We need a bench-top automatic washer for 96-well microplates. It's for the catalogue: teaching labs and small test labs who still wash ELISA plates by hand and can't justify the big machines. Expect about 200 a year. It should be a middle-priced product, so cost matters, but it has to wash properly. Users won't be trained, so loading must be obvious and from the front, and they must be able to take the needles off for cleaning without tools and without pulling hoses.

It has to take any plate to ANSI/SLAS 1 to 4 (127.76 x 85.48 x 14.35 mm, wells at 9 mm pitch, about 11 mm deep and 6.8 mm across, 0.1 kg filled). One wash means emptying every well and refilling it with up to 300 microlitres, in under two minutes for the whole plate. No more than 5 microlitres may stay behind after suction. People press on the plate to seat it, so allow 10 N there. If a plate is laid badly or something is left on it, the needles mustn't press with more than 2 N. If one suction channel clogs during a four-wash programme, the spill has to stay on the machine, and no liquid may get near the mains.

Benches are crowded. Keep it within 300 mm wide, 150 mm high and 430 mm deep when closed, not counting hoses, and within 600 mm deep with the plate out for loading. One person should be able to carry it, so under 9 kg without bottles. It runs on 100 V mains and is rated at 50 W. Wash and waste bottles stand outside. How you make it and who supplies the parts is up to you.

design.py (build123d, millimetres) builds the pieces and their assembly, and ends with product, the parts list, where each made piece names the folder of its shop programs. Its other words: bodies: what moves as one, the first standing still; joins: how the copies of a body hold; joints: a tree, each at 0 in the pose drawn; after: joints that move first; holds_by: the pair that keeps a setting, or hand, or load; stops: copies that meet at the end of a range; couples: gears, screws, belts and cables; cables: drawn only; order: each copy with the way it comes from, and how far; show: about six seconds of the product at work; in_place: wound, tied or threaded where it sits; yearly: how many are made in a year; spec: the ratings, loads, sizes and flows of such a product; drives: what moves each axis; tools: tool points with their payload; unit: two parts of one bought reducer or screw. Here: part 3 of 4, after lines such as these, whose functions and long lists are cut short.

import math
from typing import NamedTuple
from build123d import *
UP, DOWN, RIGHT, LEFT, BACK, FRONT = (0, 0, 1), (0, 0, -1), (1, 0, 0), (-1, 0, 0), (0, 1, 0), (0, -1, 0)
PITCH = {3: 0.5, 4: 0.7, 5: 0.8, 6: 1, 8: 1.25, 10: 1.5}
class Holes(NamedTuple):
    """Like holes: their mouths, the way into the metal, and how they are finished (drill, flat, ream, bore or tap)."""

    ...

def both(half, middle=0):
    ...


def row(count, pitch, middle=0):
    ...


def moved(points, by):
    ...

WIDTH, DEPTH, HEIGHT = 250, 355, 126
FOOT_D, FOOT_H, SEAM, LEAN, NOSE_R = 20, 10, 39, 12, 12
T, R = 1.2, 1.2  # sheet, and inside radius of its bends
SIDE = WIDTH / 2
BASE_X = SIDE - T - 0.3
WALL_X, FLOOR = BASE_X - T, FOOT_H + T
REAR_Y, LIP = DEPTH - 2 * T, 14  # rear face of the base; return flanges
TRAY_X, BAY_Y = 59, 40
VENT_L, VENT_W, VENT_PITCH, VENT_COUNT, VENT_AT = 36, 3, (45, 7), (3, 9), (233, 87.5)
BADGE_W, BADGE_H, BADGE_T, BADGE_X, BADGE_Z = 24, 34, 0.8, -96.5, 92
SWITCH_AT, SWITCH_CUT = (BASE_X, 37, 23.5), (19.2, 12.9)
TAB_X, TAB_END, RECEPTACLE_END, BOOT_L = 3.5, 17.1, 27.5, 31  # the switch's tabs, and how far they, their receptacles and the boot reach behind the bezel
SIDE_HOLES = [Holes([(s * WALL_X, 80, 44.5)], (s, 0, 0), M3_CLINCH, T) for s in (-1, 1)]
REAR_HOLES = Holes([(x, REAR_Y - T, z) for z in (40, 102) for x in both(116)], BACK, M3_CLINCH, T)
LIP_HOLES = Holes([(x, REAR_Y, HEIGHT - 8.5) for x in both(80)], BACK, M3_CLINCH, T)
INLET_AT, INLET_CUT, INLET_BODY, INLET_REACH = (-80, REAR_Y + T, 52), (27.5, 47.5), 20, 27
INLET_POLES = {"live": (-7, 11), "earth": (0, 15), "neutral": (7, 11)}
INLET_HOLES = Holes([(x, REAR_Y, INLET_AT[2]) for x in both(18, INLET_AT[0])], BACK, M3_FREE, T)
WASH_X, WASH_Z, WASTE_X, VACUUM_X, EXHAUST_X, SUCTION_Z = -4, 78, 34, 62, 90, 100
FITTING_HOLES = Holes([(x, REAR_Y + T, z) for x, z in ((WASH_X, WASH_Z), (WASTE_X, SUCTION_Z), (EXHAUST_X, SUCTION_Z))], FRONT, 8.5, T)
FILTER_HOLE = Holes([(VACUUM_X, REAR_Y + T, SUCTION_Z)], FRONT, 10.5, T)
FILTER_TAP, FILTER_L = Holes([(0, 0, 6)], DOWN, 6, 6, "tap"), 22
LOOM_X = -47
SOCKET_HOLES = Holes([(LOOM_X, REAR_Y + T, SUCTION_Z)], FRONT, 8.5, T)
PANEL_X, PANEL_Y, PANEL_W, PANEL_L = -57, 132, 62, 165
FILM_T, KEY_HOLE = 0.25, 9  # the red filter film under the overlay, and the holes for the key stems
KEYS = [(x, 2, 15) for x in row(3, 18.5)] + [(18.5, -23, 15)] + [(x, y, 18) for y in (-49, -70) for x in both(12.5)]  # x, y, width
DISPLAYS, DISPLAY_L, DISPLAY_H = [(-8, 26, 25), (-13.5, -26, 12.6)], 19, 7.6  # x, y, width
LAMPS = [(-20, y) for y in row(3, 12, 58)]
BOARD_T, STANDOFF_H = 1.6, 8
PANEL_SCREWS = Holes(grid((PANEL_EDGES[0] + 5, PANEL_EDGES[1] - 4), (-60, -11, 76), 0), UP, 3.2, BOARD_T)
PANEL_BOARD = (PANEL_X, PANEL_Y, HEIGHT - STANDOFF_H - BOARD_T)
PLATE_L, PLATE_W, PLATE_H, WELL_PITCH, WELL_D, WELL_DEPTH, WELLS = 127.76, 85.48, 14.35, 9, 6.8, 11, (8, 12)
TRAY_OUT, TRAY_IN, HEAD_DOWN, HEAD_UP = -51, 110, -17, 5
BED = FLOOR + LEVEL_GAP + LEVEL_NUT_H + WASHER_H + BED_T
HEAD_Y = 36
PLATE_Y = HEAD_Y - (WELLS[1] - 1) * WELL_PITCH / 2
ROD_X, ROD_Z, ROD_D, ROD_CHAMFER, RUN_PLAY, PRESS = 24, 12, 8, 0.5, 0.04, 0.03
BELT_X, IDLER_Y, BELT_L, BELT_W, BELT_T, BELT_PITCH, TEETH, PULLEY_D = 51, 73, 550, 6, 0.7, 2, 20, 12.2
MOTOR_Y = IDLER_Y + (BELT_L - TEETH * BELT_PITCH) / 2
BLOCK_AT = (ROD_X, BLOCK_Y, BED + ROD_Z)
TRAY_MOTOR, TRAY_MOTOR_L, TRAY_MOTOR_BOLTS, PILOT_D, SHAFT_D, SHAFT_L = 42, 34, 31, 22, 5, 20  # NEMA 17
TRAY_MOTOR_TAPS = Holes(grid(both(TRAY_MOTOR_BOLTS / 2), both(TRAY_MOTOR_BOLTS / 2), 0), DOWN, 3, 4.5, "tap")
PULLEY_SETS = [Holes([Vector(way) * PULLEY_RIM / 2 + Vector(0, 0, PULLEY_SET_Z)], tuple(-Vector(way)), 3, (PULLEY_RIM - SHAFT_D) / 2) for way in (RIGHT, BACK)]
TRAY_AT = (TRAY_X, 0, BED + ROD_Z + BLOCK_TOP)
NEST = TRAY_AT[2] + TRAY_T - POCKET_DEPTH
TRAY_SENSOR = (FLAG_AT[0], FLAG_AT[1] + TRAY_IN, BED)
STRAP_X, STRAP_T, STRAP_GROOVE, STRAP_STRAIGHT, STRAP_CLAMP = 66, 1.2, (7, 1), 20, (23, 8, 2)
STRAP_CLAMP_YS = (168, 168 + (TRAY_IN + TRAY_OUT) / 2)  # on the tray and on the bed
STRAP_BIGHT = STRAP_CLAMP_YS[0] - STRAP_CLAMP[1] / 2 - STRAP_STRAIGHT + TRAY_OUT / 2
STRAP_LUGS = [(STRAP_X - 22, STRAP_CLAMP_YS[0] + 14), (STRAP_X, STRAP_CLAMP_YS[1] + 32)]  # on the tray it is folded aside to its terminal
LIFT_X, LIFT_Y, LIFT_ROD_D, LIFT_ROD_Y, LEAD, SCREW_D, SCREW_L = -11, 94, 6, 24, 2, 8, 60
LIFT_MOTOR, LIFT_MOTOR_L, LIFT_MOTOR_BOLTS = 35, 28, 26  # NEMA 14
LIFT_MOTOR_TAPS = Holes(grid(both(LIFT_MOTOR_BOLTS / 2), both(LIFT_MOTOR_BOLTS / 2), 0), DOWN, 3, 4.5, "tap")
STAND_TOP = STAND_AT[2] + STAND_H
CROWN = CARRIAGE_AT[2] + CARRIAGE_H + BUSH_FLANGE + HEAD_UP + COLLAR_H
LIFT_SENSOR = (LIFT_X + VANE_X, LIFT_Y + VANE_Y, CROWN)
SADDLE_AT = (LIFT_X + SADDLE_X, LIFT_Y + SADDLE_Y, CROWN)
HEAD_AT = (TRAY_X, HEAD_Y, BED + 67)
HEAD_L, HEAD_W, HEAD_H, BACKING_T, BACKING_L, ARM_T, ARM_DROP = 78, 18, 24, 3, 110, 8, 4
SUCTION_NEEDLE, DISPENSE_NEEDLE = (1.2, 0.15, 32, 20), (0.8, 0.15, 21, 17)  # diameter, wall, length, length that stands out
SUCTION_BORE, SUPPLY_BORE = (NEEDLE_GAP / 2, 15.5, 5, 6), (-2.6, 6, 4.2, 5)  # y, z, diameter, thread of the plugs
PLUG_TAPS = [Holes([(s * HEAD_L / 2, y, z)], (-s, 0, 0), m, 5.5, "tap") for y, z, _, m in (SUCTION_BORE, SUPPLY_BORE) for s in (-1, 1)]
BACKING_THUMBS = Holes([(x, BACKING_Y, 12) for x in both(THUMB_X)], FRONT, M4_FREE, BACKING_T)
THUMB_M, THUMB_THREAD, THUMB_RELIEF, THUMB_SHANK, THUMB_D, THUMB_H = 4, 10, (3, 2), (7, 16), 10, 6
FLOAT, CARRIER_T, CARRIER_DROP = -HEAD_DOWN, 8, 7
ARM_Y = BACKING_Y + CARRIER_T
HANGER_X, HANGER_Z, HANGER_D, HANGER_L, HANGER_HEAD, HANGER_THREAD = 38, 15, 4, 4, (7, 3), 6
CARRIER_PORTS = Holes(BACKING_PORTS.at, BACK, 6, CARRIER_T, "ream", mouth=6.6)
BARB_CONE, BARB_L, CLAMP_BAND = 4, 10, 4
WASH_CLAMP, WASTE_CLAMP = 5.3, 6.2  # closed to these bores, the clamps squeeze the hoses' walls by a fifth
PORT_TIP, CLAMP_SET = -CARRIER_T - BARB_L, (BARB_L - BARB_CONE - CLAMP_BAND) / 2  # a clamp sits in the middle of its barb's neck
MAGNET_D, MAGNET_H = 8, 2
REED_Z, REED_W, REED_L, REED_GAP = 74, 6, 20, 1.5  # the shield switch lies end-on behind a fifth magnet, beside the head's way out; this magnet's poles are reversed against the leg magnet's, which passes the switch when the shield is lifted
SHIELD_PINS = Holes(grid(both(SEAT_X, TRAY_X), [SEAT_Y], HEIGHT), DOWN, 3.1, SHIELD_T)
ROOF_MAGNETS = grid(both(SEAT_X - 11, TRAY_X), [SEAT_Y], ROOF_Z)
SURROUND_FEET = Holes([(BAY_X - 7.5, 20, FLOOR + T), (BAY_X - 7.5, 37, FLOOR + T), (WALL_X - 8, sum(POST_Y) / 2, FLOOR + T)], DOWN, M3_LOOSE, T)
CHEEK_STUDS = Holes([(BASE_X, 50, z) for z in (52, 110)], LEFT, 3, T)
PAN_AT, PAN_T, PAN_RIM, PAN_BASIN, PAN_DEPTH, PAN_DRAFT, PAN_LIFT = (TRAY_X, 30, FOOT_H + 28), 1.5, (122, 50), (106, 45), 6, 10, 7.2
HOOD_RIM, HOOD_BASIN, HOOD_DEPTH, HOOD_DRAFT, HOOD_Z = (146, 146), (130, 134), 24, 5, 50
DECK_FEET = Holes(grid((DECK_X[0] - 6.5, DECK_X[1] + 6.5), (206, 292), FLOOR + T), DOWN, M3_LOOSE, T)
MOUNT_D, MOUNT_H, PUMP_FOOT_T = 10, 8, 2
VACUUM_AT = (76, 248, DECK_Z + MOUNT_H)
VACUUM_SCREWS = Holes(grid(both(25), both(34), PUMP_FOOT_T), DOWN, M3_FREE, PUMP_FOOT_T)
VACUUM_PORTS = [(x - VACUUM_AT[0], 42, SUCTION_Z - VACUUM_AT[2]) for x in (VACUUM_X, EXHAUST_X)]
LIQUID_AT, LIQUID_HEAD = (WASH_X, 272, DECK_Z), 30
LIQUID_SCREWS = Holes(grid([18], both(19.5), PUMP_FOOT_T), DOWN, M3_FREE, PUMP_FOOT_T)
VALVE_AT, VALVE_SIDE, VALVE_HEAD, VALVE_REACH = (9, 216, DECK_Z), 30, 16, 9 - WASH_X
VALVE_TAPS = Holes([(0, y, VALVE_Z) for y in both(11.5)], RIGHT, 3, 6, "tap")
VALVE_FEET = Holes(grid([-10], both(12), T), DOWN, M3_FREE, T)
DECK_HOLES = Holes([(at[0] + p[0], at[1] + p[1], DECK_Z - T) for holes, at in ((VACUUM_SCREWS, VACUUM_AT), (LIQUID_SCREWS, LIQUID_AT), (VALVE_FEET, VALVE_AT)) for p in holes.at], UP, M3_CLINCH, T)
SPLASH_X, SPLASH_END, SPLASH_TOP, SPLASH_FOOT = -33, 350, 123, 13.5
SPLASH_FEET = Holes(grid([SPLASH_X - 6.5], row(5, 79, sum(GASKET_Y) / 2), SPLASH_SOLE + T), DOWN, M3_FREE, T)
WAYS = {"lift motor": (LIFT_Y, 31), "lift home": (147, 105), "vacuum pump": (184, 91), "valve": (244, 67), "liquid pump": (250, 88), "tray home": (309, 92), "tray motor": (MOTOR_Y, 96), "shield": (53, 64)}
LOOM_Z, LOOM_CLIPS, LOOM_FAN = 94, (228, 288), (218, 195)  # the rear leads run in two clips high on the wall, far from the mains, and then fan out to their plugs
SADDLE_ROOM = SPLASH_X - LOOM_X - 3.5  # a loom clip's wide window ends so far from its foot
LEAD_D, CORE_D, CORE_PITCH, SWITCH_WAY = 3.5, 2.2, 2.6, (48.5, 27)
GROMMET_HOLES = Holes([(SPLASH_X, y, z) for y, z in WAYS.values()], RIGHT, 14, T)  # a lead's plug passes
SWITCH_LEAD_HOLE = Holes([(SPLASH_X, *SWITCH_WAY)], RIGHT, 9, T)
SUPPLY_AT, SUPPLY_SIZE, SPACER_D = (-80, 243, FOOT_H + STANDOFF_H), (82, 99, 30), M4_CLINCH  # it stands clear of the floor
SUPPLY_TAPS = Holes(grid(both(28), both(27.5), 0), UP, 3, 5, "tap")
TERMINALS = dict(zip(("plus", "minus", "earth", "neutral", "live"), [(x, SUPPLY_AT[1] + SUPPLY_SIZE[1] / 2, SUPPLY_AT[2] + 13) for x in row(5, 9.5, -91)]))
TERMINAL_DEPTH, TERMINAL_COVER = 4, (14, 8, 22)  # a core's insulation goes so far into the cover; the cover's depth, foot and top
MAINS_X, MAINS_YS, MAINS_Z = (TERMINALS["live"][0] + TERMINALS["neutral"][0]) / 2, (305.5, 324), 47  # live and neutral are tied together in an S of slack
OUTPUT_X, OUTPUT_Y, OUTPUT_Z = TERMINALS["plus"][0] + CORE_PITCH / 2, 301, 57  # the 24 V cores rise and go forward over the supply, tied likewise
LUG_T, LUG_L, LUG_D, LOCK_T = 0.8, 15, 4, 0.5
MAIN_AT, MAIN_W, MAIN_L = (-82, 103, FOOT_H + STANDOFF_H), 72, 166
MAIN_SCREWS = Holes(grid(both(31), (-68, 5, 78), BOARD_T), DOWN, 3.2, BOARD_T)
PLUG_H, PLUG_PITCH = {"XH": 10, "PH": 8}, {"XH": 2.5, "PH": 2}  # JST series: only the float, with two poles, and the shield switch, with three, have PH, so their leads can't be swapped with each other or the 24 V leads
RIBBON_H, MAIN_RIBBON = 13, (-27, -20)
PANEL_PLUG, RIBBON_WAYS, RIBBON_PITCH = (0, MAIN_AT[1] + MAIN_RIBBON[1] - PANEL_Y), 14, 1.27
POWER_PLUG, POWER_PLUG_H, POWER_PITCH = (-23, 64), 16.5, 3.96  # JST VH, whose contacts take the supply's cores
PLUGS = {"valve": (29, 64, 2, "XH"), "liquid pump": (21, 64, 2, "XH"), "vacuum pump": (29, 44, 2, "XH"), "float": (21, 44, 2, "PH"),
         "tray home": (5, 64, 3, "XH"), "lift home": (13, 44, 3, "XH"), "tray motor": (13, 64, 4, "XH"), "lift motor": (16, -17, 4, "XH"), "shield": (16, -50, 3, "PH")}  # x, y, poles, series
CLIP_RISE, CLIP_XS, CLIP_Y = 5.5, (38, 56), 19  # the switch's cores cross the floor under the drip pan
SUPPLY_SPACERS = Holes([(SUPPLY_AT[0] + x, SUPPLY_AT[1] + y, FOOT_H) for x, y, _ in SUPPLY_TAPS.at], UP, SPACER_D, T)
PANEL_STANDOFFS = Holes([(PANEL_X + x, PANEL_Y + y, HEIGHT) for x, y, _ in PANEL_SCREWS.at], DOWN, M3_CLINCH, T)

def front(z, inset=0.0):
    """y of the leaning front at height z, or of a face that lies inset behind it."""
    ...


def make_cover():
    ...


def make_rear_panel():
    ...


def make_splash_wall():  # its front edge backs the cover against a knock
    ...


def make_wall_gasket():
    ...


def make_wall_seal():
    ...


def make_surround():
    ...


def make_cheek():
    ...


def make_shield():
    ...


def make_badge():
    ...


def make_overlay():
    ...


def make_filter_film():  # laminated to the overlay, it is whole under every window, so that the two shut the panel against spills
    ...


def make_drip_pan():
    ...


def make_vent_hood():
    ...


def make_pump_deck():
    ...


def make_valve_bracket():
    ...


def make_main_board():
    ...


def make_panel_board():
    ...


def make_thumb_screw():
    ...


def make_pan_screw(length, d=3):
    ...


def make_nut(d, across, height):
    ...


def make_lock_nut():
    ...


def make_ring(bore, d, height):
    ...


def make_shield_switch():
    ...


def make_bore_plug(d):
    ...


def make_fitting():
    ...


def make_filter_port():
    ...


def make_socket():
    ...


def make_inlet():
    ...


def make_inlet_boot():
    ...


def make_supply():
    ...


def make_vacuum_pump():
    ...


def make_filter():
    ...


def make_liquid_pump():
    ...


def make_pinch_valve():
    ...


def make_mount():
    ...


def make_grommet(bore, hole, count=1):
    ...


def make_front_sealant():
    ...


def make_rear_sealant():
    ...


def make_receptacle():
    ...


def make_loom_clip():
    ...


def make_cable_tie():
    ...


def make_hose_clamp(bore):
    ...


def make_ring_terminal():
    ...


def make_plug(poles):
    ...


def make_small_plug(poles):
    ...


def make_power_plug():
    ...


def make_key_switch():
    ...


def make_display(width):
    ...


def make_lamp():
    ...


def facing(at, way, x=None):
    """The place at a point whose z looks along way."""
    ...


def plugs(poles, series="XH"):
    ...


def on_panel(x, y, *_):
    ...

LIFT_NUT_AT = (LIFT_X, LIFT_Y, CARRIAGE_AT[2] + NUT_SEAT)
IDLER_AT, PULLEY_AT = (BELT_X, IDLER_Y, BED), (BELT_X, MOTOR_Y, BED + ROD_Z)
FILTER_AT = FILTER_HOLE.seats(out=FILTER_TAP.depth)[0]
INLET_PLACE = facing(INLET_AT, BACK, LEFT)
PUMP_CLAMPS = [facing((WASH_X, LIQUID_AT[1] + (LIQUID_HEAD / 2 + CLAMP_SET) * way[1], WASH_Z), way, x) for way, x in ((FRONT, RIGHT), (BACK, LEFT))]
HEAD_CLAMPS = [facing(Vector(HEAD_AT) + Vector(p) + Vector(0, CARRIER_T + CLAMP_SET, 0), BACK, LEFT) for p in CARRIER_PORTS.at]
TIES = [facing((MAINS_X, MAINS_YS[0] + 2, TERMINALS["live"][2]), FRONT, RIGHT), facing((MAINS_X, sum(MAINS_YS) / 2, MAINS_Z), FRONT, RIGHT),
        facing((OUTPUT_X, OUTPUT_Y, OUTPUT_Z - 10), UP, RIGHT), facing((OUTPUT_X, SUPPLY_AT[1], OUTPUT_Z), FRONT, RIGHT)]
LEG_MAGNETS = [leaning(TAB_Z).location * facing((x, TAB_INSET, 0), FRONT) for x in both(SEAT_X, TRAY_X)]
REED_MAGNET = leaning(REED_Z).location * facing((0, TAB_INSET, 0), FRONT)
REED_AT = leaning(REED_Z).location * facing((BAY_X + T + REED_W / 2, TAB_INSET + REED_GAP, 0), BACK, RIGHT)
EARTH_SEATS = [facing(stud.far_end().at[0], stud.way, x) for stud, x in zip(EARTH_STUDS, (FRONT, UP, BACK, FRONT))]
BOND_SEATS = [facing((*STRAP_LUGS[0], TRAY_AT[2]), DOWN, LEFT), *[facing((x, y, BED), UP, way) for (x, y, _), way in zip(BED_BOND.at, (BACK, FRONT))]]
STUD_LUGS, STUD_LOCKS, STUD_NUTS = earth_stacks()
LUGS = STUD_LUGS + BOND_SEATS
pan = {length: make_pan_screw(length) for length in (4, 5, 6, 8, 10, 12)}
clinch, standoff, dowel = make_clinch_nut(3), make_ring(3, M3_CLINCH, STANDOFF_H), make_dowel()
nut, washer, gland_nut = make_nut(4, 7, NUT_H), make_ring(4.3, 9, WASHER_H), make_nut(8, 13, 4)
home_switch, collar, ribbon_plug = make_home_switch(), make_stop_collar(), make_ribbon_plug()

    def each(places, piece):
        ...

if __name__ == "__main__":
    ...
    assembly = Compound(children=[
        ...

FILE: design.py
        *each([p for taps in PLUG_TAPS[2:] for p in taps.seats(HEAD_AT)], make_bore_plug(SUPPLY_BORE[3])),  # Supply plug
        *each(BACKING_THUMBS.seats(HEAD_AT, -BACKING_T, True), make_thumb_screw()),  # Thumb screw
        Pos(PAN_AT) * make_drip_pan(),  # Drip pan-1
        Location() * make_surround(),  # Surround-1
        REED_AT * make_shield_switch(),  # Shield switch-1
        *each(SURROUND_FEET.seats(), pan[4]),  # Surround screw
        Location() * make_cheek(),  # Cheek-1
        *each(CHEEK_STUDS.seats(turned=True), make_ring(0, 3, 6)),  # Cheek stud
        *each(CHEEK_STUDS.seats(out=-2 * T, turned=True), make_nut(3, 5.5, 2.4)),  # Cheek nut
        Location() * make_shield(),  # Shield-1
        *each([*map(Pos, ROOF_MAGNETS), *LEG_MAGNETS, REED_MAGNET], make_ring(0, MAGNET_D, MAGNET_H)),  # Magnet
        *each(SHIELD_PINS.seats(turned=True), dowel),  # Shield pin
        Pos(0, 0, FLOOR) * make_wall_gasket(),  # Wall gasket-1
        Location() * make_splash_wall(),  # Splash wall-1
        *each(SPLASH_FEET.seats(), pan[5]),  # Wall screw
        Location() * make_wall_seal(),  # Wall seal-1
        Location() * make_front_sealant(),  # Front sealant-1
        Location() * make_rear_sealant(),  # Rear sealant-1
        *each([facing((SPLASH_X, y, LOOM_Z), LEFT, BACK) for y in LOOM_CLIPS] + [facing(SADDLE_AT, DOWN, BACK)], make_loom_clip()),  # Loom clip
        *each(GROMMET_HOLES.seats(), make_grommet(LEAD_D, GROMMET_HOLES.d)),  # Grommet
        facing(SWITCH_LEAD_HOLE.at[0], LEFT, BACK) * make_grommet(CORE_D, SWITCH_LEAD_HOLE.d, 2),  # Switch grommet-1
        Location() * make_pump_deck(),  # Pump deck-1
        *each(DECK_FEET.seats(), pan[4]),  # Deck screw
        *each(DECK_HOLES.seats(), clinch),  # Deck nut
        *each(VACUUM_SCREWS.seats(VACUUM_AT, -PUMP_FOOT_T - MOUNT_H), make_mount()),  # Rubber mount
        Pos(VACUUM_AT) * make_vacuum_pump(),  # Vacuum pump-1
        Pos(LIQUID_AT) * make_liquid_pump(),  # Liquid pump-1
        *each(PUMP_CLAMPS + HEAD_CLAMPS[1:], make_hose_clamp(WASH_CLAMP)),  # Hose clamp
        HEAD_CLAMPS[0] * make_hose_clamp(WASTE_CLAMP),  # Waste clamp-1
        *each(VACUUM_SCREWS.seats(VACUUM_AT), pan[6]),  # Vacuum pump screw
        *each(LIQUID_SCREWS.seats(LIQUID_AT), pan[5]),  # Liquid pump screw
        Pos(VALVE_AT) * make_valve_bracket(),  # Valve bracket-1
        *each(VALVE_FEET.seats(VALVE_AT), pan[4]),  # Valve bracket screw
        Pos(VALVE_AT) * make_pinch_valve(),  # Pinch valve-1
        *each(VALVE_TAPS.seats(VALVE_AT, T), pan[6]),  # Valve screw
        Pos(SUPPLY_AT) * make_supply(),  # Supply-1
        *each(SUPPLY_SPACERS.seats(), pan[12]),  # Supply screw
        *each([seat * Pos(0, 0, -T) for seat in EARTH_SEATS], make_ring(0, 4, 16)),  # Earth stud
        *each(LUGS, make_ring_terminal()),  # Earth terminal
        *each(STUD_LOCKS + [seat * Pos(0, 0, LUG_T) for seat in BOND_SEATS], make_ring(4.3, 8, LOCK_T)),  # Lock washer
        *each(STUD_NUTS, nut),  # Earth nut
        *each([seat * Pos(0, 0, LUG_T + LOCK_T) for seat in BOND_SEATS], make_pan_screw(6, 4)),  # Earth screw
        Pos(MAIN_AT) * make_main_board(),  # Main board-1
        *each(MAIN_SCREWS.seats(MAIN_AT), pan[6]),  # Main board screw
        Pos(MAIN_AT) * Pos(*POWER_PLUG, BOARD_T) * make_power_plug(),  # Power plug-1
        *each(plugs(2), make_plug(2)),  # Two-pole plug
        *each(plugs(2, "PH"), make_small_plug(2)),  # Float plug
        *each(plugs(3, "PH"), make_small_plug(3)),  # Shield plug
        *each(plugs(3), make_plug(3)),  # Three-pole plug
        *each(plugs(4), make_plug(4)),  # Four-pole plug
        Pos(MAIN_AT) * Pos(*MAIN_RIBBON, BOARD_T) * ribbon_plug,  # Ribbon plug-1
        facing(Vector(PANEL_BOARD) + Vector(PANEL_PLUG), DOWN, RIGHT) * ribbon_plug,  # Ribbon plug-2
        Location() * make_rear_panel(),  # Rear panel-1
        *each(REAR_HOLES.seats(out=-2 * T, turned=True), pan[5]),  # Rear screw
        *each(LIP_HOLES.seats(), clinch),  # Panel nut
        INLET_PLACE * make_inlet(),  # Mains inlet-1
        *each([INLET_PLACE * Pos(x, y, TAB_END - INLET_REACH) * Rot(0, 0, 90) for x, y in INLET_POLES.values()], make_receptacle()),  # Inlet receptacle
        INLET_PLACE * make_inlet_boot(),  # Inlet boot-1
        *each(TIES, make_cable_tie()),  # Cable tie
        *each(INLET_HOLES.seats(out=-T - 3, turned=True), pan[10]),  # Inlet screw
        *each(INLET_HOLES.seats(), make_lock_nut()),  # Inlet nut
        *each(FITTING_HOLES.seats(), make_fitting()),  # Hose fitting
        *each(SOCKET_HOLES.seats(), make_socket()),  # Float socket
        *each(FITTING_HOLES.seats(out=-T, turned=True) + SOCKET_HOLES.seats(out=-T, turned=True), gland_nut),  # Fitting nut
        *each(FILTER_HOLE.seats(), make_filter_port()),  # Filter port
        FILTER_AT * make_filter(),  # Air filter-1
        facing((VACUUM_X, REAR_Y, SUCTION_Z), FRONT, UP) * make_nut(10, 16, 5),  # Port nut-1
        Location() * make_cover(),  # Cover-1
        facing((-SIDE - PAN_T, VENT_AT[0], HOOD_Z), RIGHT, BACK) * make_vent_hood(),  # Vent hood-1
        *each([p for holes in SIDE_HOLES for p in holes.seats(out=WALL_X - SIDE, turned=True)] + LIP_HOLES.seats(out=-2 * T, turned=True), pan[5]),  # Cover screw
        *each(PANEL_STANDOFFS.seats(turned=True), standoff),  # Panel standoff
        Pos(PANEL_BOARD) * make_panel_board(),  # Panel board-1
        *each(PANEL_SCREWS.seats(PANEL_BOARD), pan[6]),  # Panel board screw
        *each([on_panel(*key) for key in KEYS], make_key_switch()),  # Key switch
        on_panel(*DISPLAYS[0]) * make_display(DISPLAYS[0][2]),  # Value display-1
        on_panel(*DISPLAYS[1]) * make_display(DISPLAYS[1][2]),  # Program display-1
        *each([on_panel(*lamp) for lamp in LAMPS], make_lamp()),  # Lamp
        Pos(PANEL_X, PANEL_Y, HEIGHT) * make_filter_film(),  # Filter film-1
        Pos(PANEL_X, PANEL_Y, HEIGHT + FILM_T) * make_overlay(),  # Overlay-1
        facing((BADGE_X, front(BADGE_Z), BADGE_Z), Vector(FRONT).rotate(Axis.X, -LEAN), RIGHT) * make_badge(),  # Badge-1
    ])


def made(name, material, finish, **more):
    return {name: {"folder": name.lower().replace(" ", "_"), "material": material, "finish": finish, **more}}


def standard(size, *names, finish="stainless steel"):
    return {name: {"bought": size, "finish": finish} for name in names}


def unit(name, sold_as, finish, grams, **more):
    return {name: {"bought": sold_as, "finish": finish, "grams": grams, **more}}


def male(d, length):
    return [{"male": True, "d": d, "pitch": PITCH[d], "from": (0, 0, 0), "to": (0, 0, -length)}]


def copies(name, first, last=None):
    """Names of copies 1 to first, or first to last."""
    return [f"{name}-{k}" for k in (range(1, first + 1) if last is None else range(first, last + 1))]


def joined(names, to, how):
    return [[name, to, how] for name in names]


def put(names, way=None, travel=30):
    return {"put": [names] if isinstance(names, str) else names, **({"from": way, "travel": travel} if way else {})}


def group(name, *steps):
    return {"group": name, "steps": list(steps)}


def lead(d, finish, *points, moving=0, on="manifold"):
    """A cable or hose along straight runs between the points, with round corners; the first few points, so many as moving, ride on a body."""
    points, through = [Vector(p) for p in points], []
    ways = [(b - a).normalized() for a, b in zip(points, points[1:])]
    through.append((0, points[0], ways[0]))
    for k, (corner, before, after) in enumerate(zip(points[1:], ways, ways[1:]), 1):
        run = 3.3 * d * math.tan(math.radians(before.get_angle(after)) / 2)
        through += [(k, corner - before * run, before), (k, corner + after * run, after)]
    through.append((len(ways), points[-1], ways[-1]))
    return {"d": d, "finish": finish, "through": [[on if k < moving else "frame", p, way] for k, p, way in through]}


def plug_top(name, z=None):
    x, y, _, series = PLUGS[name]
    return (MAIN_AT[0] + x, MAIN_AT[1] + y, z or MAIN_AT[2] + BOARD_T + PLUG_H[series])


def to_board(name):
    """From a grommet of the splash wall along the dry side and down into the plug."""
    (y, z), (x, plug_y, _) = WAYS[name], plug_top(name)
    return [(x, y, z)] * (y != plug_y) + [plug_top(name, z), plug_top(name)]


def along_loom(name, y, z):
    """From y forward through the clips on the splash wall, across to the plug and down into it."""
    return [(LOOM_X, y, z), (LOOM_X, LOOM_FAN[0], z), (plug_top(name)[0], LOOM_FAN[1], z), plug_top(name, z), plug_top(name)]


def over_saddle(d, side):
    """A hose's straight run through the clip under the top plate, in which it lies loose."""
    return [(SADDLE_AT[0] + 4 * side, y, CROWN - SADDLE_ROOM + d / 2) for y in both(11, SADDLE_AT[1])]


def from_switch(side):
    """A core's way from its receptacle out of the boot, through the clips under the drip pan and the splash wall, and up the dry side."""
    tab, apart, (y, z), low = SWITCH_AT[1] + TAB_X * side, side * CORE_PITCH / 2, SWITCH_WAY, FLOOR + CLIP_RISE
    return [(BASE_X - TAB_END, tab, SWITCH_AT[2]), (BASE_X - BOOT_L - 4, tab, SWITCH_AT[2]), (CLIP_XS[1] + 10, CLIP_Y + apart, low), (CLIP_XS[0] - 10 + apart, CLIP_Y + apart, low),
            (13 + apart, y + apart, z), (SPLASH_X - 9.5, y + apart, z), (SPLASH_X - 9.5, y + apart, 54 - 3 * side)]


def into_supply_plug(side, z):
    """From height z down into one pole of the main board's supply plug."""
    x, y = MAIN_AT[0] + POWER_PLUG[0], MAIN_AT[1] + POWER_PLUG[1] + side * POWER_PITCH / 2
    return [(x, y, z), (x, y, MAIN_AT[2] + BOARD_T + POWER_PLUG_H)]

def inlet_tab(pole, run):
    """A pole's tab behind the inlet, and the point that lies so far in line with it."""
    x, z = INLET_POLES[pole]
    return [(INLET_AT[0] - x, INLET_AT[1] - INLET_REACH - k, INLET_AT[2] + z) for k in (0, run)]


def terminal(name, run):
    """A terminal of the supply, and the point that lies so far in line with it."""
    return [Vector(TERMINALS[name]) + Vector(0, out, 0) for out in (-TERMINAL_DEPTH, run)]


def mains_core(pole, side):
    """From the inlet out of the boot, down an S through both ties, and into the supply."""
    x, (fore, aft), low = MAINS_X + side * CORE_PITCH / 2, MAINS_YS, TERMINALS[pole][2]
    return [*inlet_tab(pole, INLET_AT[1] - INLET_REACH - fore), (x, fore, MAINS_Z), (x, aft, MAINS_Z), (x, aft, low), (x, fore - 1.5, low), *terminal(pole, 3)[::-1]]


def output_core(pole, side, past=0):
    """From the supply's terminal up and forward through both ties, to the supply's front end or so far past it."""
    x, run = OUTPUT_X + side * CORE_PITCH / 2, OUTPUT_Y - TERMINALS[pole][1]
    aside = [(x, OUTPUT_Y, OUTPUT_Z - 14)] * (side > 0)
    return [*terminal(pole, run), *aside, (x, OUTPUT_Y, OUTPUT_Z), (x, SUPPLY_AT[1] - SUPPLY_SIZE[1] / 2 - past, OUTPUT_Z)]


def lug(k, run):
    """The barrel of an earth terminal, and the point that lies so far in line with it."""
    return [(LUGS[k] * Pos(-LUG_L - out, 0, LUG_D / 2)).position for out in (0, run)]


def earth_strap():
    """From the tray's terminal forward under its clamp, round a half circle, and back under the bed's clamp to its terminal."""
    sunk = STRAP_GROOVE[1] - STRAP_T / 2
    top, low, (upper, lower) = TRAY_AT[2] + sunk, BED - sunk, [y + STRAP_CLAMP[1] / 2 for y in STRAP_CLAMP_YS]
    strap = lead(STRAP_T, EARTH, *lug(7, STRAP_X - STRAP_LUGS[0][0] - LUG_L), (STRAP_X, upper + 1.5, top), (STRAP_X, upper, top), moving=4, on="tray")
    strap["through"] += [["frame", (STRAP_X, STRAP_BIGHT, top), FRONT], ["frame", (STRAP_X, STRAP_BIGHT - (top - low) / 2, (top + low) / 2), DOWN]]
    strap["through"] += lead(STRAP_T, EARTH, (STRAP_X, STRAP_BIGHT, low), (STRAP_X, lower + 3, low), *lug(8, 2)[::-1])["through"]
    return strap


def ribbon(offset):
    """One core of the ribbon, in a loop that lets the cover lie beside the base."""
    x, y, top = MAIN_AT[0] + MAIN_RIBBON[0], PANEL_Y + PANEL_PLUG[1] + offset, PANEL_BOARD[2] - RIBBON_H + 2
    return [(PANEL_X - 3, y, top), (x - 7, y, top), (x - 7, y, top - 18), (-45, y, top - 18), (-45, y, top - 36), (x, y, top - 36), (x, y, MAIN_AT[2] + BOARD_T + RIBBON_H)]


def needle_tip(holes, sizes):
    """A point just inside the tip of a row's first needle."""
    return Vector(HEAD_AT) + Vector(holes.at[0]) + Vector(0, 0, 0.5 - sizes[3])


STEEL, ALLOY, STAINLESS, SHAFTING = "steel DC01", "aluminium 6061-T6", "stainless steel 303", "stainless steel 420"
GREY, BLACK, SILVER, HOSE, EARTH = "#8f9b9b paint", "black paint", "aluminium", "#e8e8e0 silicone", "green plastic"
LIFT_UNIT, TRAY_UNIT = "NEMA 14 stepper motor 24 V 0.7 A with integral lead screw Tr8x2 and flange nut", "NEMA 17 stepper motor 24 V 1 A 0.26 N m"
BEARING_UNIT = "sealed stainless ball bearing S684-2RS, 4 x 9 x 4"
HOSE_LAP = 8  # each hose is pushed so far over its barb; where it is clamped it goes right home
BARB_TIPS = moved(CARRIER_PORTS.at, Vector(HEAD_AT) + Vector(0, -PORT_TIP, 0))
HEAD_ENDS, REAR_ENDS = moved(BARB_TIPS, (0, -BARB_L, 0)), moved(FITTING_HOLES.at + FILTER_HOLE.at, (0, HOSE_LAP - 18, 0))
PUMP_ENDS = moved(VACUUM_PORTS, Vector(VACUUM_AT) + Vector(0, BARB_L - HOSE_LAP, 0))
BOARD_PLUGS = ["Power plug-1", "Float plug-1", "Shield plug-1"] + copies("Two-pole plug", 3) + copies("Three-pole plug", 2) + copies("Four-pole plug", 2) + ["Ribbon plug-1"]
PANEL_PARTS = copies("Key switch", 8) + copies("Lamp", 3) + ["Value display-1", "Program display-1"]
NEEDLES = copies("Suction needle", 8) + copies("Dispense needle", 8)
FLOOR_PARTS = copies("Floor nut", 12) + copies("Floor stud", 4) + ["Earth stud-1", "Earth stud-4"] + copies("Main standoff", 6) + copies("Pan standoff", 4)
FIRST_COLUMN = (WELLS[1] - 1) * WELL_PITCH
TOUCH = NEST + PLATE_H - WELL_DEPTH - (HEAD_AT[2] - SUCTION_NEEDLE[3])  # from here down the well floors carry the head

product = {
    "name": "Automatic microplate washer",
    "yearly": 200,
    "pieces": {
        **made("Base", STEEL, GREY),
        **made("Cover", STEEL, "#eef0f3 paint"),
        **made("Rear panel", STEEL, GREY),
        **made("Cheek", STEEL, GREY),
        **made("Surround", STEEL, BLACK),
        **made("Splash wall", STEEL, BLACK),
        **made("Wall gasket", "rubber EPDM", "black rubber"),
        **made("Wall seal", "foam", "black rubber"),  # closed-cell EPDM sponge with an adhesive back
        **made("Pump deck", STEEL, "zinc steel"),
        **made("Valve bracket", "stainless steel 304", "stainless steel"),
        **made("Motor bracket", STEEL, "zinc steel"),
        **made("Tray flag", STEEL, "zinc steel"),
        **made("Lift flag", STEEL, "zinc steel"),
        **made("Shield", "acrylic", "#15120f smoked clear"),
        **made("Overlay", "PET", "#6f8ea6 plastic"),
        **made("Filter film", "PET", "#c3211c clear"),
        **made("Badge", "aluminium 5052-H32", "#8d7a68 anodised aluminium"),
        **made("Drip pan", "ABS", "black plastic"),
        **made("Vent hood", "ABS", "#eef0f3 plastic"),
        **made("Mechanism base", ALLOY, "black anodised aluminium"),
        **made("Tray", ALLOY, "#7d837c anodised aluminium"),
        **made("Trough", "PP", "black plastic"),
        **made("Strap clamp", "acetal (POM)", "white plastic"),
        **made("Tray rod", SHAFTING, "stainless steel"),
        **made("Rod support", ALLOY, "black anodised aluminium"),
        **made("Buffer", "rubber NBR", "black rubber"),
        **made("Guide block", ALLOY, SILVER),
        **made("Belt clamp", ALLOY, SILVER),
        **made("Rail", ALLOY, SILVER),
        **made("Slider", "acetal (POM)", "white plastic"),
        **made("Idler post", STAINLESS, "stainless steel"),
        **made("Idler wheel", ALLOY, SILVER),
        **made("Lift stand", ALLOY, SILVER),
        **made("Lift rod", SHAFTING, "stainless steel"),
        **made("Stop collar", "acetal (POM)", "white plastic"),
        **made("Carriage", ALLOY, "black anodised aluminium"),
        **made("Top plate", ALLOY, SILVER),
        **made("Arm", ALLOY, "black anodised aluminium"),
        **made("Head carrier", "acetal (POM)", "black plastic"),
        **made("Head port", "stainless steel 316", "stainless steel"),
        **made("Waste port", "stainless steel 316", "stainless steel"),
        **made("Head plate", ALLOY, "black anodised aluminium"),
        **made("Manifold", "PVC", "#4a4e58 plastic"),
        **made("Suction needle", "stainless steel 304", "stainless steel"),
        **made("Dispense needle", "stainless steel 304", "stainless steel"),
        **made("Thumb screw", STAINLESS, "stainless steel", threads=[{**male(THUMB_M, THUMB_THREAD)[0], "from": (0, 0, -THUMB_RELIEF[1])}]),
        **made("Main board", "FR4", "green plastic"),
        **made("Panel board", "FR4", "green plastic"),
        **standard("CLINCH M3", "Floor nut", "Side nut", "Rear nut", "Deck nut", "Panel nut"),
        **standard("CLINCH M4", "Foot nut"),
        **standard("STUD M3x6", "Cheek stud"),
        **standard("STUD M4x16", "Floor stud", "Earth stud"),
        **standard("STANDOFF M3x8", "Main standoff", "Panel standoff"),
        **standard("STANDOFF M3x28", "Pan standoff"),
        # Set screws, float screws, and the screws of motors, belt clamp, lift nut, pumps and valve, go in with medium threadlocker
        **standard("ISO7045 M3x4", "Surround screw", "Deck screw", "Valve bracket screw"),
        **standard("ISO7045 M3x5", "Wall screw", "Liquid pump screw", "Rear screw", "Cover screw"),
        **standard("ISO7045 M3x6", "Switch screw", "Tray flag screw", "Lift flag screw", "Vacuum pump screw", "Valve screw", "Main board screw", "Panel board screw"),
        **standard("ISO7045 M3x8", "Top plate screw", "Strap screw"),
        **standard("ISO7045 M3x10", "Inlet screw"),
        **standard("ISO7045 M3x12", "Supply screw"),
        **standard("ISO7045 M4x6", "Earth screw"),
        **standard("ISO7045 M4x8", "Foot screw"),
        **standard("ISO4762 M3x6", "Tray motor screw"),
        **standard("ISO4762 M3x8", "Bracket screw", "Lift motor screw"),
        **standard("ISO4762 M3x10", "Clamp screw", "Lift nut screw"),
        **standard("ISO4762 M3x14", "Arm screw"),
        **standard("ISO4762 M3x16", "Trough screw"),
        **standard("ISO4762 M3x25", "Support screw", "Rail screw"),
        **standard("ISO4762 M3x35", "Stand screw"),
        **standard("ISO10642 M3x10", "Manifold screw"),
        **standard("ISO10642 M3x14", "Tray screw"),
        **standard("ISO4026 M3x4", "Rod set screw"),
        **standard("ISO4026 M3x5", "Pulley set screw"),
        **standard("ISO4032 M3", "Cheek nut"),
        **standard("ISO4032 M4", "Bed nut", "Earth nut"),
        **standard("ISO4035 M4", "Levelling nut"),
        **standard("ISO10511 M3", "Inlet nut"),
        **standard("ISO4035 M8", "Fitting nut"),
        **standard("ISO4035 M10", "Port nut"),
        **standard("ISO7089 M3", "Bracket washer"),
        **standard("ISO7089 M4", "Bed washer"),
        **standard("ISO2338 3x8", "Block dowel", "Carriage dowel"),
        **standard("ISO2338 3x8", "Shield pin", finish="blackened stainless steel"),
        **standard("ISO2338 3x16", "Head dowel"),
        **standard("INSERT M4x6", "Carrier insert", finish="brass"),
        "Port seal": {"bought": "ORING 5x1.5", "finish": "black rubber", "material": "rubber EPDM"},
        **standard("DIN6799 3.2", "Idler clip"),
        **standard("MAGNET 8x2", "Magnet", finish="nickel"),
        **standard("SWITCH rocker", "Power switch", finish="black plastic"),
        **unit("Foot", "rubber foot 20 x 10 with a steel washer inside, for M4", "black rubber", 4, material="rubber"),
        **unit("Microplate", "96-well microplate, ANSI/SLAS", "#f2f3f6 plastic", 55, material="PS", prop=True),
        **unit("Tray bush", "flanged polymer plain bearing 8 x 10 x 10", "#4a4a48 plastic", 0.6, material="acetal (POM)"),
        **unit("Lift bush", "flanged polymer plain bearing 6 x 8 x 10", "#4a4a48 plastic", 0.5, material="acetal (POM)"),
        **unit("Tray motor", TRAY_UNIT, BLACK, 220, threads=TRAY_MOTOR_TAPS.threads()),
        **unit("Tray motor shaft", TRAY_UNIT, "steel", 8),
        **unit("Lift motor", LIFT_UNIT, BLACK, 125, threads=LIFT_MOTOR_TAPS.threads()),
        **unit("Lift screw", LIFT_UNIT, "stainless steel", 33),
        **unit("Lift nut", LIFT_UNIT, "white plastic", 3, material="acetal (POM)"),
        **unit("Pulley", "timing pulley 2GT, 20 teeth, bore 5", SILVER, 6, threads=[thread for holes in PULLEY_SETS for thread in holes.threads()]),
        **unit("Idler inner ring", BEARING_UNIT, "stainless steel", 0.3),
        **unit("Idler outer ring", BEARING_UNIT, "stainless steel", 0.7),
        **unit("Belt", "timing belt 2GT-550, 6 wide, glass cord", "black rubber", 4, material="rubber"),
        **unit("Home switch", "slotted optical switch 5 V with three-core lead", "black plastic", 3),
        **unit("Shield switch", "sealed reed switch 6 x 6 x 20, normally open, with two-core lead", "black plastic", 2),
        **unit("Float screw", "stainless shoulder screw, shoulder 4 x 4, M3", "stainless steel", 1.4, material="stainless steel 304", threads=male(3, HANGER_THREAD)),
        **unit("Supply spacer", "self-clinching spacer with shoulder, bore 3.2, 6.8 high", "stainless steel", 2.4, material="stainless steel 304"),
        **unit("Lock washer", "serrated lock washer DIN 6798 A, M4", "stainless steel", 0.2, material="stainless spring steel 301"),
        **unit("Filter port", "polypropylene bulkhead fitting M10, M6 female to hose barb", "white plastic", 1.5, material="PP", threads=male(10, 8) + FILTER_TAP.threads()),
        **unit("Hose clamp", "stainless one-ear hose clamp 5.1 to 6.1", "stainless steel", 0.3, material="stainless steel 304"),
        **unit("Waste clamp", "stainless one-ear hose clamp 5.8 to 7", "stainless steel", 0.3, material="stainless steel 304"),
        **unit("Front sealant", "bead of polyurethane sealant", "grey rubber", 0.2, material="rubber"),
        **unit("Rear sealant", "bead of polyurethane sealant, in the rear corner", "grey rubber", 0.2, material="rubber"),
        **unit("Inlet receptacle", "fully insulated push-on receptacle 4.8 x 0.8, 300 V, with insulation crimp", "red plastic", 0.6),
        **unit("Inlet boot", "flame-retardant silicone insulating boot for a 27 x 47 inlet module", "black rubber", 6, material="silicone"),
        **unit("Cable tie", "nylon cable tie 2.5 wide, cut flush", "white plastic", 0.1, material="PA6"),
        **unit("Loom clip", "self-adhesive nylon stand-off wire saddle", "white plastic", 1.2, material="PA6"),
        **unit("Switch receptacle", "insulated push-on receptacle 4.8 x 0.8", "red plastic", 0.6),
        **unit("Suction plug", "polypropylene blanking plug M6 with silicone seal", "white plastic", 0.3, material="PP", threads=male(6, 4)),
        **unit("Supply plug", "polypropylene blanking plug M5 with silicone seal", "white plastic", 0.2, material="PP", threads=male(5, 4)),
        **unit("Hose fitting", "polypropylene bulkhead hose fitting M8", "white plastic", 1.2, material="PP", threads=male(8, 8)),
        **unit("Float socket", "two-pole panel socket M8", "chrome", 4, threads=male(8, 8)),
        **unit("Mains inlet", "mains inlet IEC 60320 C14 250 V with mains switch and fuse 5 x 20 T2A", "black plastic", 26),
        **unit("Supply", "enclosed power supply 100-240 V AC to 24 V 52 W, with terminal cover and overload protection", SILVER, 230, threads=SUPPLY_TAPS.threads()),
        **unit("Vacuum pump", "diaphragm vacuum pump 24 V 12 W, 8 l/min", "#3b3f45 plastic", 380),
        **unit("Air filter", "hydrophobic PTFE membrane filter 25 mm, 0.2 um, M6 to hose barb", "white plastic", 4, material="PP", threads=male(6, 5)),
        **unit("Liquid pump", "diaphragm liquid pump 24 V 6 W, 0.3 l/min, with a built-in relief valve back to its inlet, set to 1 bar", "#c9c9c4 plastic", 110),
        **unit("Pinch valve", "solenoid pinch valve 24 V 4 W, normally closed, stainless body, for 3 x 5 hose", "stainless steel", 160, threads=VALVE_TAPS.threads()),
        **unit("Rubber mount", "rubber vibration mount 10 x 8, M3 male and female", "black rubber", 3, threads=male(3, 6) + Holes([(0, 0, MOUNT_H)], DOWN, 3, 5).threads()),
        **unit("Grommet", "split rubber grommet that grips a 3.5 lead, for a 14 hole", "black rubber", 1, material="rubber"),
        **unit("Switch grommet", "split rubber grommet that grips two 2.2 cores, for a 9 hole", "black rubber", 0.4, material="rubber"),
        **unit("Switch boot", "silicone insulating boot for a 19 x 13 rocker body", "black rubber", 2, material="silicone"),
        **unit("Cable clip", "self-adhesive nylon cable clip", "white plastic", 1, material="PA6"),
        **unit("Earth terminal", "serrated ring terminal M4", "tin", 1, material="copper"),
        **unit("Power plug", "keyed connector JST VH, 2 poles, 10 A, header with plug", "white plastic", 1.4),
        **unit("Two-pole plug", "keyed connector JST XH, 2 poles, 3 A, header with plug", "white plastic", 0.5),
        **unit("Float plug", "keyed connector JST PH, 2 poles, 2 A, header with plug", "white plastic", 0.2),
        **unit("Shield plug", "keyed connector JST PH, 3 poles, 2 A, header with plug", "white plastic", 0.3),
        **unit("Three-pole plug", "keyed connector JST XH, 3 poles, 3 A, header with plug", "white plastic", 0.7),
        **unit("Four-pole plug", "keyed connector JST XH, 4 poles, 3 A, header with plug", "white plastic", 0.9),
        **unit("Ribbon plug", "keyed IDC connector, 14 poles, box header with plug", "#33363a plastic", 4),
        **unit("Key switch", "tactile switch 6 x 6 x 8.5", "black plastic", 0.3),
        **unit("Value display", "red seven-segment LED display, two digits, 14.2 mm, common cathode", "#c3211c plastic", 4),
        **unit("Program display", "red seven-segment LED display, one digit, 14.2 mm, common cathode", "#7d1616 plastic", 2),
        **unit("Lamp", "red flat-top LED 3 mm on a spacer", "#e0707a plastic", 0.2),
    },
    "bodies": {
        "frame": ["Base-1"],
        "tray": ["Tray-1", "Guide block-1", "Belt clamp-1", "Slider-1", "Tray flag-1", "Trough-1", "Microplate-1", *copies("Tray bush", 2), *copies("Block dowel", 2),
                 *copies("Clamp screw", 2), *copies("Tray screw", 4), *copies("Tray flag screw", 2), *copies("Trough screw", 2), "Earth terminal-8", "Lock washer-6", "Earth screw-1",
                 "Strap clamp-1", *copies("Strap screw", 2)],
        "head": ["Carriage-1", "Lift nut-1", "Lift flag-1", "Arm-1", *copies("Lift bush", 4), *copies("Lift nut screw", 4),
                 *[name for piece in ("Lift flag screw", "Carriage dowel", "Arm screw", "Float screw") for name in copies(piece, 2)]],
        "manifold": ["Head carrier-1", "Head plate-1", "Manifold-1", "Head port-1", "Waste port-1", "Hose clamp-3", "Waste clamp-1", *NEEDLES,
                     *[name for piece in ("Carrier insert", "Head dowel", "Port seal", "Manifold screw", "Suction plug", "Supply plug", "Thumb screw") for name in copies(piece, 2)]],
        "pulley": ["Tray motor shaft-1", "Pulley-1", *copies("Pulley set screw", 2)],
        "idler": ["Idler wheel-1", *copies("Idler outer ring", 2)],
        "lift screw": ["Lift screw-1"],
    },
    "joins": [
        *joined(copies("Foot nut", 4) + copies("Side nut", 2) + copies("Rear nut", 4) + copies("Supply spacer", 4) + FLOOR_PARTS, "Base-1", "press"),
        *joined(["Power switch-1"], "Base-1", "snap"),
        *joined(["Switch boot-1", *copies("Switch receptacle", 2)], "Power switch-1", "press"),
        *joined(["Inlet boot-1", *copies("Inlet receptacle", 3)], "Mains inlet-1", "press"),
        *joined([*copies("Cable clip", 2), "Front sealant-1", "Rear sealant-1"], "Base-1", "glue"),
        *joined(["Wall seal-1", *copies("Loom clip", 2)], "Splash wall-1", "glue"),
        *joined(["Loom clip-3"], "Top plate-1", "glue"),
        *joined(copies("Deck nut", 8), "Pump deck-1", "press"),
        *joined(copies("Panel nut", 2) + ["Earth stud-2"], "Rear panel-1", "press"),
        *joined(copies("Cheek stud", 2), "Cheek-1", "press"),
        *joined(copies("Panel standoff", 6) + ["Earth stud-3"], "Cover-1", "press"),
        *joined(["Filter film-1", "Badge-1", "Vent hood-1"], "Cover-1", "glue"),
        *joined(["Overlay-1"], "Filter film-1", "glue"),
        *joined(copies("Magnet", 5) + copies("Shield pin", 2), "Shield-1", "glue"),
        *joined(copies("Magnet", 4), "Surround-1", "magnet"),
        *joined(["Shield switch-1"], "Surround-1", "glue"),  # if it comes loose, it opens
        *joined(copies("Grommet", 8) + ["Switch grommet-1"], "Splash wall-1", "snap"),
        *[["Drip pan-1", post, "rests"] for post in copies("Pan standoff", 4)],
        *joined(["Idler post-1"], "Mechanism base-1", "press"),
        *joined(copies("Idler outer ring", 2), "Idler wheel-1", "press"),
        *joined(["Idler clip-1"], "Idler post-1", "snap"),
        *joined(copies("Buffer", 2), "Tray rod-1", "press"),
        *joined(copies("Tray bush", 2) + copies("Block dowel", 2), "Guide block-1", "press"),
        *joined(["Microplate-1"], "Tray-1", "rests"),
        *joined(copies("Lift rod", 2), "Lift stand-1", "press"),
        *joined(["Stop collar-1", "Stop collar-3"], "Lift rod-1", "press"),
        *joined(["Stop collar-2", "Stop collar-4"], "Lift rod-2", "press"),
        *joined(copies("Lift bush", 4) + copies("Carriage dowel", 2), "Carriage-1", "press"),
        *joined(copies("Head dowel", 2) + ["Head port-1", "Waste port-1"] + copies("Carrier insert", 2), "Head carrier-1", "press"),
        *joined(NEEDLES, "Manifold-1", "glue"),
        # Only the headers are soldered: each is drawn as one piece with the plug that pulls out of it
        *joined(BOARD_PLUGS, "Main board-1", "solder"),
        *joined(PANEL_PARTS + ["Ribbon plug-2"], "Panel board-1", "solder"),
    ],
    "joints": [
        {"name": "tray", "type": "slide", "on": "frame", "moves": "tray", "at": BLOCK_AT, "axis": BACK, "range": [TRAY_OUT, TRAY_IN]},
        # The arm goes on to its lower stop while the head stands in the wells: the float takes up the rest
        {"name": "head", "type": "slide", "on": "frame", "moves": "head", "at": LIFT_NUT_AT, "axis": UP, "range": [HEAD_DOWN, HEAD_UP], "after": {"float": TOUCH - HEAD_DOWN}},
        {"name": "float", "type": "slide", "on": "head", "moves": "manifold", "at": Vector(HEAD_AT) + Vector(0, ARM_Y, HANGER_Z), "axis": UP, "range": [0, FLOAT],
         "after": {"head": TOUCH}, "holds_by": "load"},
        {"name": "pulley", "type": "hinge", "on": "frame", "moves": "pulley", "at": PULLEY_AT, "axis": UP},
        {"name": "idler", "type": "hinge", "on": "frame", "moves": "idler", "at": (BELT_X, IDLER_Y, BED + ROD_Z), "axis": UP},
        {"name": "lift screw", "type": "hinge", "on": "frame", "moves": "lift screw", "at": (LIFT_X, LIFT_Y, STAND_TOP), "axis": UP},
    ],
    "stops": [
        {"joint": "tray", "at": TRAY_OUT, "between": ["Tray bush-1", "Buffer-1"]},
        {"joint": "tray", "at": TRAY_IN, "between": ["Tray bush-2", "Buffer-2"]},
        {"joint": "head", "at": HEAD_DOWN, "between": ["Lift bush-3", "Stop collar-1"]},
        {"joint": "head", "at": HEAD_UP, "between": ["Lift bush-1", "Stop collar-3"]},
        {"joint": "float", "at": 0, "between": ["Head carrier-1", "Float screw-1"]},
        {"joint": "float", "at": FLOAT, "between": ["Head carrier-1", "Float screw-1"]},
    ],
    "couples": [
        # The clamp is no wheel: it is fast to the belt's straight run
        {"follows": "pulley", "drive": "tray", "ratio": -360 / (TEETH * BELT_PITCH), "between": ["Pulley-1", "Belt clamp-1"], "belt": "Belt-1"},
        # The idler really turns a tenth slower, since the tips of the belt's teeth ride on it
        {"follows": "idler", "drive": "pulley", "between": ["Idler wheel-1", "Pulley-1"], "belt": "Belt-1"},
        {"follows": "lift screw", "drive": "head", "ratio": -360 / LEAD, "between": ["Lift screw-1", "Lift nut-1"], "unit": True},
    ],
    "drives": [
        {"joint": "tray", "by": ["Tray motor-1", "Tray motor shaft-1"], "rated": 20, "peak": 35, "speed": 100},
        {"joint": "head", "by": ["Lift motor-1", "Lift screw-1"], "rated": 30, "peak": 55, "speed": 20},
    ],
    "tools": [
        {"on": "Tray-1", "at": (TRAY_X, PLATE_Y, NEST), "payload_kg": 0.1},
        {"on": "Manifold-1", "at": (TRAY_X, HEAD_Y, HEAD_AT[2] - SUCTION_NEEDLE[3]), "payload_kg": 0.01},
    ],
    # Mains, 100 V 0.6 A: inlet with fuse and mains switch, straight to the supply; it stays on the dry side of the splash wall.
    # Its cores have insulated receptacles in a boot at the inlet, and are tied together 15 mm from the supply's covered terminals.
    # Earth: inlet to the rear panel's stud, under its own nut; from a second nut there to the cover's stud and to the floor's stud and the supply.
    # The bed is earthed by a lead from a second stud in the floor, and the tray by a flat strap that rolls between it and the bed; all seats are bare metal.
    # 24 V 2.2 A: supply through the rocker switch in the right side to J1 of the main board, and fuse F1.
    # 5 V 0.5 A: converter U1 on the main board, for the controller, both home switches and the panel.
    # Tray motor, 1 A: driver U3, J8. Lift motor, 0.35 A: driver U4, J9; it only lifts the floating head, and can't press it down. Neither has a brake or an encoder.
    # Valve, 0.17 A: Q1, J2. Liquid pump, 0.25 A: Q2, J3. Vacuum pump, 0.5 A: Q3, J4. Each has its flywheel diode.
    # The liquid pump's relief valve opens at 1 bar, so blocked needles or a shut valve load the hoses no further.
    # Waste float: J5, the only two-pole JST PH. Shield switch: J11, the only three-pole one. Tray home switch: J6. Lift home switch: J7. Keys, digits and lamps: the 14-way ribbon, J10.
    # While the stop key is down or the shield switch is open, gate U5 cuts both drivers and all three switches by itself; the controller then keeps them off.
    # The wash bottle, the waste bottle with its float between the waste fitting and the air filter, and the hose from the exhaust stand outside
    "cables": [
        lead(CORE_D, "brown plastic", *mains_core("live", 1)),
        lead(CORE_D, "blue plastic", *mains_core("neutral", -1)),
        lead(CORE_D, EARTH, *inlet_tab("earth", 21.5), (-88, MAINS_YS[0], 83), *lug(2, 8)[::-1]),
        lead(CORE_D, EARTH, *lug(3, 10), (-60, 343, 66), (-55, 343, 32), *lug(0, 12)[::-1]),
        lead(CORE_D, EARTH, *terminal("earth", 12), (-91, 304.5, 16), *lug(1, 8)[::-1]),
        lead(CORE_D, EARTH, *lug(4, 9), (-108, 230, 80), *lug(5, 67)[::-1]),  # slack enough to lay the cover beside the base
        lead(CORE_D, EARTH, *lug(6, 6), lug(6, 18)[1] + Vector(0, 0, BED - FLOOR), *lug(9, 18)[::-1]),
        earth_strap(),  # its loop really rolls along at half the tray's speed
        lead(CORE_D, "red plastic", *from_switch(-1), *output_core("plus", -1, 35)[::-1]),
        lead(CORE_D, "red plastic", *from_switch(1), *into_supply_plug(-1, 51)),
        lead(CORE_D, "black plastic", *output_core("minus", 1), *into_supply_plug(1, 50)),
        lead(LEAD_D, "black plastic", (VALVE_AT[0] + 24, VALVE_AT[1] + VALVE_SIDE / 2, WAYS["valve"][1]), (VALVE_AT[0] + 24, *WAYS["valve"]), *to_board("valve")),
        lead(LEAD_D, "black plastic", (WASH_X + 38, LIQUID_AT[1] - 9, WAYS["liquid pump"][1]), (WASH_X + 38, *WAYS["liquid pump"]), *along_loom("liquid pump", *WAYS["liquid pump"])),
        lead(LEAD_D, "black plastic", (VACUUM_AT[0], VACUUM_AT[1] - 46, WAYS["vacuum pump"][1]), (VACUUM_AT[0], *WAYS["vacuum pump"]), *to_board("vacuum pump")),
        lead(LEAD_D, "grey plastic", (BELT_X - TRAY_MOTOR / 2, MOTOR_Y, 67), (17, MOTOR_Y, 67), (17, *WAYS["tray motor"]), *along_loom("tray motor", *WAYS["tray motor"])),
        lead(LEAD_D, "grey plastic", (LIFT_X - LIFT_MOTOR / 2, *WAYS["lift motor"]), (-40, *WAYS["lift motor"]), (-48.5, LIFT_Y, 42), plug_top("lift motor", 42), plug_top("lift motor")),
        lead(LEAD_D, "grey plastic", (2.5, TRAY_SENSOR[1] + 3, BED + 4), (2.5, WAYS["tray home"][0], BED + 4), (6, *WAYS["tray home"]), *along_loom("tray home", *WAYS["tray home"])),
        lead(LEAD_D, "grey plastic", (-1, LIFT_SENSOR[1] + 3, CROWN - 4), (-1, WAYS["lift home"][0], CROWN - 4), (-22, *WAYS["lift home"]), *to_board("lift home")),
        lead(LEAD_D, "grey plastic", (REED_AT * Pos(0, 0, REED_L)).position, (REED_AT.position.X, *WAYS["shield"]), *to_board("shield")),
        lead(2.5, "grey plastic", *along_loom("float", REAR_Y + T - 13, SUCTION_Z)),
        *[lead(1.2, "#9aa0a8 plastic", *ribbon(offset)) for offset in row(RIBBON_WAYS, RIBBON_PITCH)],
        lead(6, HOSE, HEAD_ENDS[0], (HEAD_ENDS[0][0], 82, HEAD_ENDS[0][2]), *over_saddle(6, 1), (WASTE_X, 175, SUCTION_Z), REAR_ENDS[1], moving=2),
        lead(5, HOSE, HEAD_ENDS[1], (HEAD_ENDS[1][0], 82, HEAD_ENDS[1][2]), *over_saddle(5, -1), (WASH_X, 170, WASH_Z), (WASH_X, LIQUID_AT[1] - LIQUID_HEAD / 2, WASH_Z), moving=2),
        lead(5, HOSE, (WASH_X, LIQUID_AT[1] + LIQUID_HEAD / 2, WASH_Z), REAR_ENDS[0]),
        lead(6, HOSE, PUMP_ENDS[0], REAR_ENDS[3]),
        lead(6, HOSE, PUMP_ENDS[1], REAR_ENDS[2]),
    ],
    # The clinch nuts, studs and standoffs are really pressed into each sheet before it is coated
    "order": [
        put("Base-1"),
        put(copies("Foot nut", 4) + copies("Supply spacer", 4), UP),
        put(FLOOR_PARTS, DOWN),
        put("Side nut-1", RIGHT), put("Side nut-2", LEFT), put(copies("Rear nut", 4), FRONT),
        put(copies("Foot", 4), DOWN), put(copies("Foot screw", 4), DOWN),
        # The switch's two cores come with their receptacles crimped on and the boot threaded over them
        put("Power switch-1", RIGHT), put(copies("Switch receptacle", 2), LEFT, 10), put("Switch boot-1", LEFT, 30), put(copies("Cable clip", 2), UP),
        group("mechanism",
              put("Mechanism base-1"), put("Idler post-1", UP),
              group("idler", put("Idler wheel-1"), put(["Idler inner ring-1", "Idler outer ring-1"], UP), put(["Idler inner ring-2", "Idler outer ring-2"], UP)),
              put("@idler", UP), put("Idler clip-1", LEFT, 10),
              group("guide",
                    put("Guide block-1"), put("Tray bush-1", FRONT), put("Tray bush-2", BACK), put(copies("Block dowel", 2), UP), put("Tray rod-1", BACK, 200),
                    put("Buffer-1", FRONT), put("Buffer-2", BACK), put("Rod support-1", FRONT), put("Rod support-2", BACK)),
              put("@guide", UP), put(copies("Support screw", 4), UP), put(copies("Rod set screw", 2), UP),
              group("tray drive",
                    put("Motor bracket-1"), put(["Tray motor-1", "Tray motor shaft-1"], UP), put(copies("Tray motor screw", 4), DOWN),
                    group("pulley", put("Pulley-1"), put("Pulley set screw-1", RIGHT), put("Pulley set screw-2", BACK)), put("@pulley", DOWN)),
              put("@tray drive", UP, 60),
              {"put": ["Belt-1"], "in_place": "wound"},  # the endless belt is looped over both wheels while the bracket is slid forward
              put(copies("Bracket washer", 4), UP), put(copies("Bracket screw", 4), UP),
              {"put": ["Belt clamp-1"], "path": [[3, 0, 0], [0, 0, 30]]}, put(copies("Clamp screw", 2), RIGHT),
              put("Home switch-1", UP), put(copies("Switch screw", 2), UP),
              put("Rail-1", UP), put(copies("Rail screw", 3), UP), {"put": ["Slider-1"], "path": [[-8, 0, 0], [0, 0, 30]]},
              put(copies("Earth terminal", 9, 10), UP), put(copies("Lock washer", 7, 8), UP), put(copies("Earth screw", 2, 3), UP),
              put("Strap clamp-2", UP), put(copies("Strap screw", 3, 4), UP),
              group("tray", put("Tray-1"), put(["Earth terminal-8", "Strap clamp-1"], DOWN), put("Lock washer-6", DOWN), put(["Earth screw-1", *copies("Strap screw", 2)], DOWN)),
              put("@tray", UP), put(copies("Tray screw", 4), UP), put(["Tray flag-1", "Trough-1"], UP), put(copies("Tray flag screw", 2) + copies("Trough screw", 2), UP),
              group("lift drive", put("Lift stand-1"), put(copies("Lift rod", 2), UP), put(["Lift motor-1", "Lift screw-1"], DOWN, 100), put(copies("Lift motor screw", 4), UP)),
              put("@lift drive", UP, 60), put(copies("Stand screw", 4), UP, 40), put(copies("Stop collar", 2), UP, 70),
              group("carriage",
                    put("Carriage-1"), put(copies("Lift bush", 2), UP), put(copies("Lift bush", 3, 4), DOWN), put(copies("Carriage dowel", 2), FRONT),
                    put("Lift flag-1", RIGHT), put(copies("Lift flag screw", 2), RIGHT)),
              put("@carriage", UP, 60), put("Lift nut-1", UP), put(copies("Lift nut screw", 4), UP), put(copies("Stop collar", 3, 4), UP),
              group("lift top", put("Top plate-1"), put("Home switch-2", DOWN), put(copies("Switch screw", 3, 4), DOWN), put("Loom clip-3", DOWN)),
              put("@lift top", UP), put(copies("Top plate screw", 2), UP),
              put("Arm-1", FRONT), put(copies("Arm screw", 2), FRONT)),
        put("Earth terminal-7", UP), put("Lock washer-5", UP), put("Earth nut-5", UP),
        put(copies("Levelling nut", 4), UP), put(copies("Bed washer", 4), UP), {"put": ["@mechanism"], "path": [[0, 0, 12], [0, 4, 0], [0, 0, 120]]}, put(copies("Bed washer", 5, 8), UP, 130), put(copies("Bed nut", 4), UP, 130),
        group("splash wall", put("Splash wall-1"), put(copies("Grommet", 8) + ["Switch grommet-1"], LEFT), put("Wall seal-1", RIGHT)),
        put("Wall gasket-1", UP, 130), put("@splash wall", UP, 130), put(copies("Wall screw", 5), UP), {"put": ["Front sealant-1", "Rear sealant-1"], "in_place": "poured"},
        group("pumps",
              put("Pump deck-1"), put(copies("Deck nut", 8), DOWN), put("Valve bracket-1", UP), put(copies("Valve bracket screw", 2), UP), put("Pinch valve-1", RIGHT), put(copies("Valve screw", 2), LEFT),
              put(copies("Rubber mount", 4), UP), put(["Vacuum pump-1", "Liquid pump-1"], UP), put(copies("Vacuum pump screw", 4) + copies("Liquid pump screw", 2), UP),
              put("Hose clamp-1", FRONT, 12), put("Hose clamp-2", BACK, 12)),
        put("@pumps", UP, 130), put(copies("Deck screw", 4), UP),
        put("Supply-1", UP, 130), put(copies("Supply screw", 4), DOWN), put(copies("Loom clip", 2), LEFT),
        put("Earth terminal-1", UP), put("Earth terminal-2", UP), put("Lock washer-1", UP), put("Earth nut-1", UP),
        group("main board", put("Main board-1"), put(BOARD_PLUGS, UP)),
        put("@main board", UP, 130), put(copies("Main board screw", 6), UP),
        group("surround", put("Cheek-1"), put(copies("Cheek stud", 2), RIGHT), put("Surround-1", LEFT), put(copies("Cheek nut", 2), LEFT), put("Shield switch-1", RIGHT)),
        put("@surround", UP, 130), put(copies("Surround screw", 3), UP),
        group("carrier",
              put("Head carrier-1"), put(copies("Carrier insert", 2) + copies("Head dowel", 2) + ["Head port-1", "Waste port-1"], FRONT), put(copies("Port seal", 2), FRONT),
              put(["Hose clamp-3", "Waste clamp-1"], BACK, 12)),
        put("@carrier", FRONT, 70), put(copies("Float screw", 2), FRONT),
        group("head",
              put("Manifold-1"), put(NEEDLES, DOWN), put(["Suction plug-1", "Supply plug-1"], LEFT), put(["Suction plug-2", "Supply plug-2"], RIGHT),
              put("Head plate-1", BACK), put(copies("Manifold screw", 2), BACK)),
        put("@head", FRONT, 70), put(copies("Thumb screw", 2), FRONT),
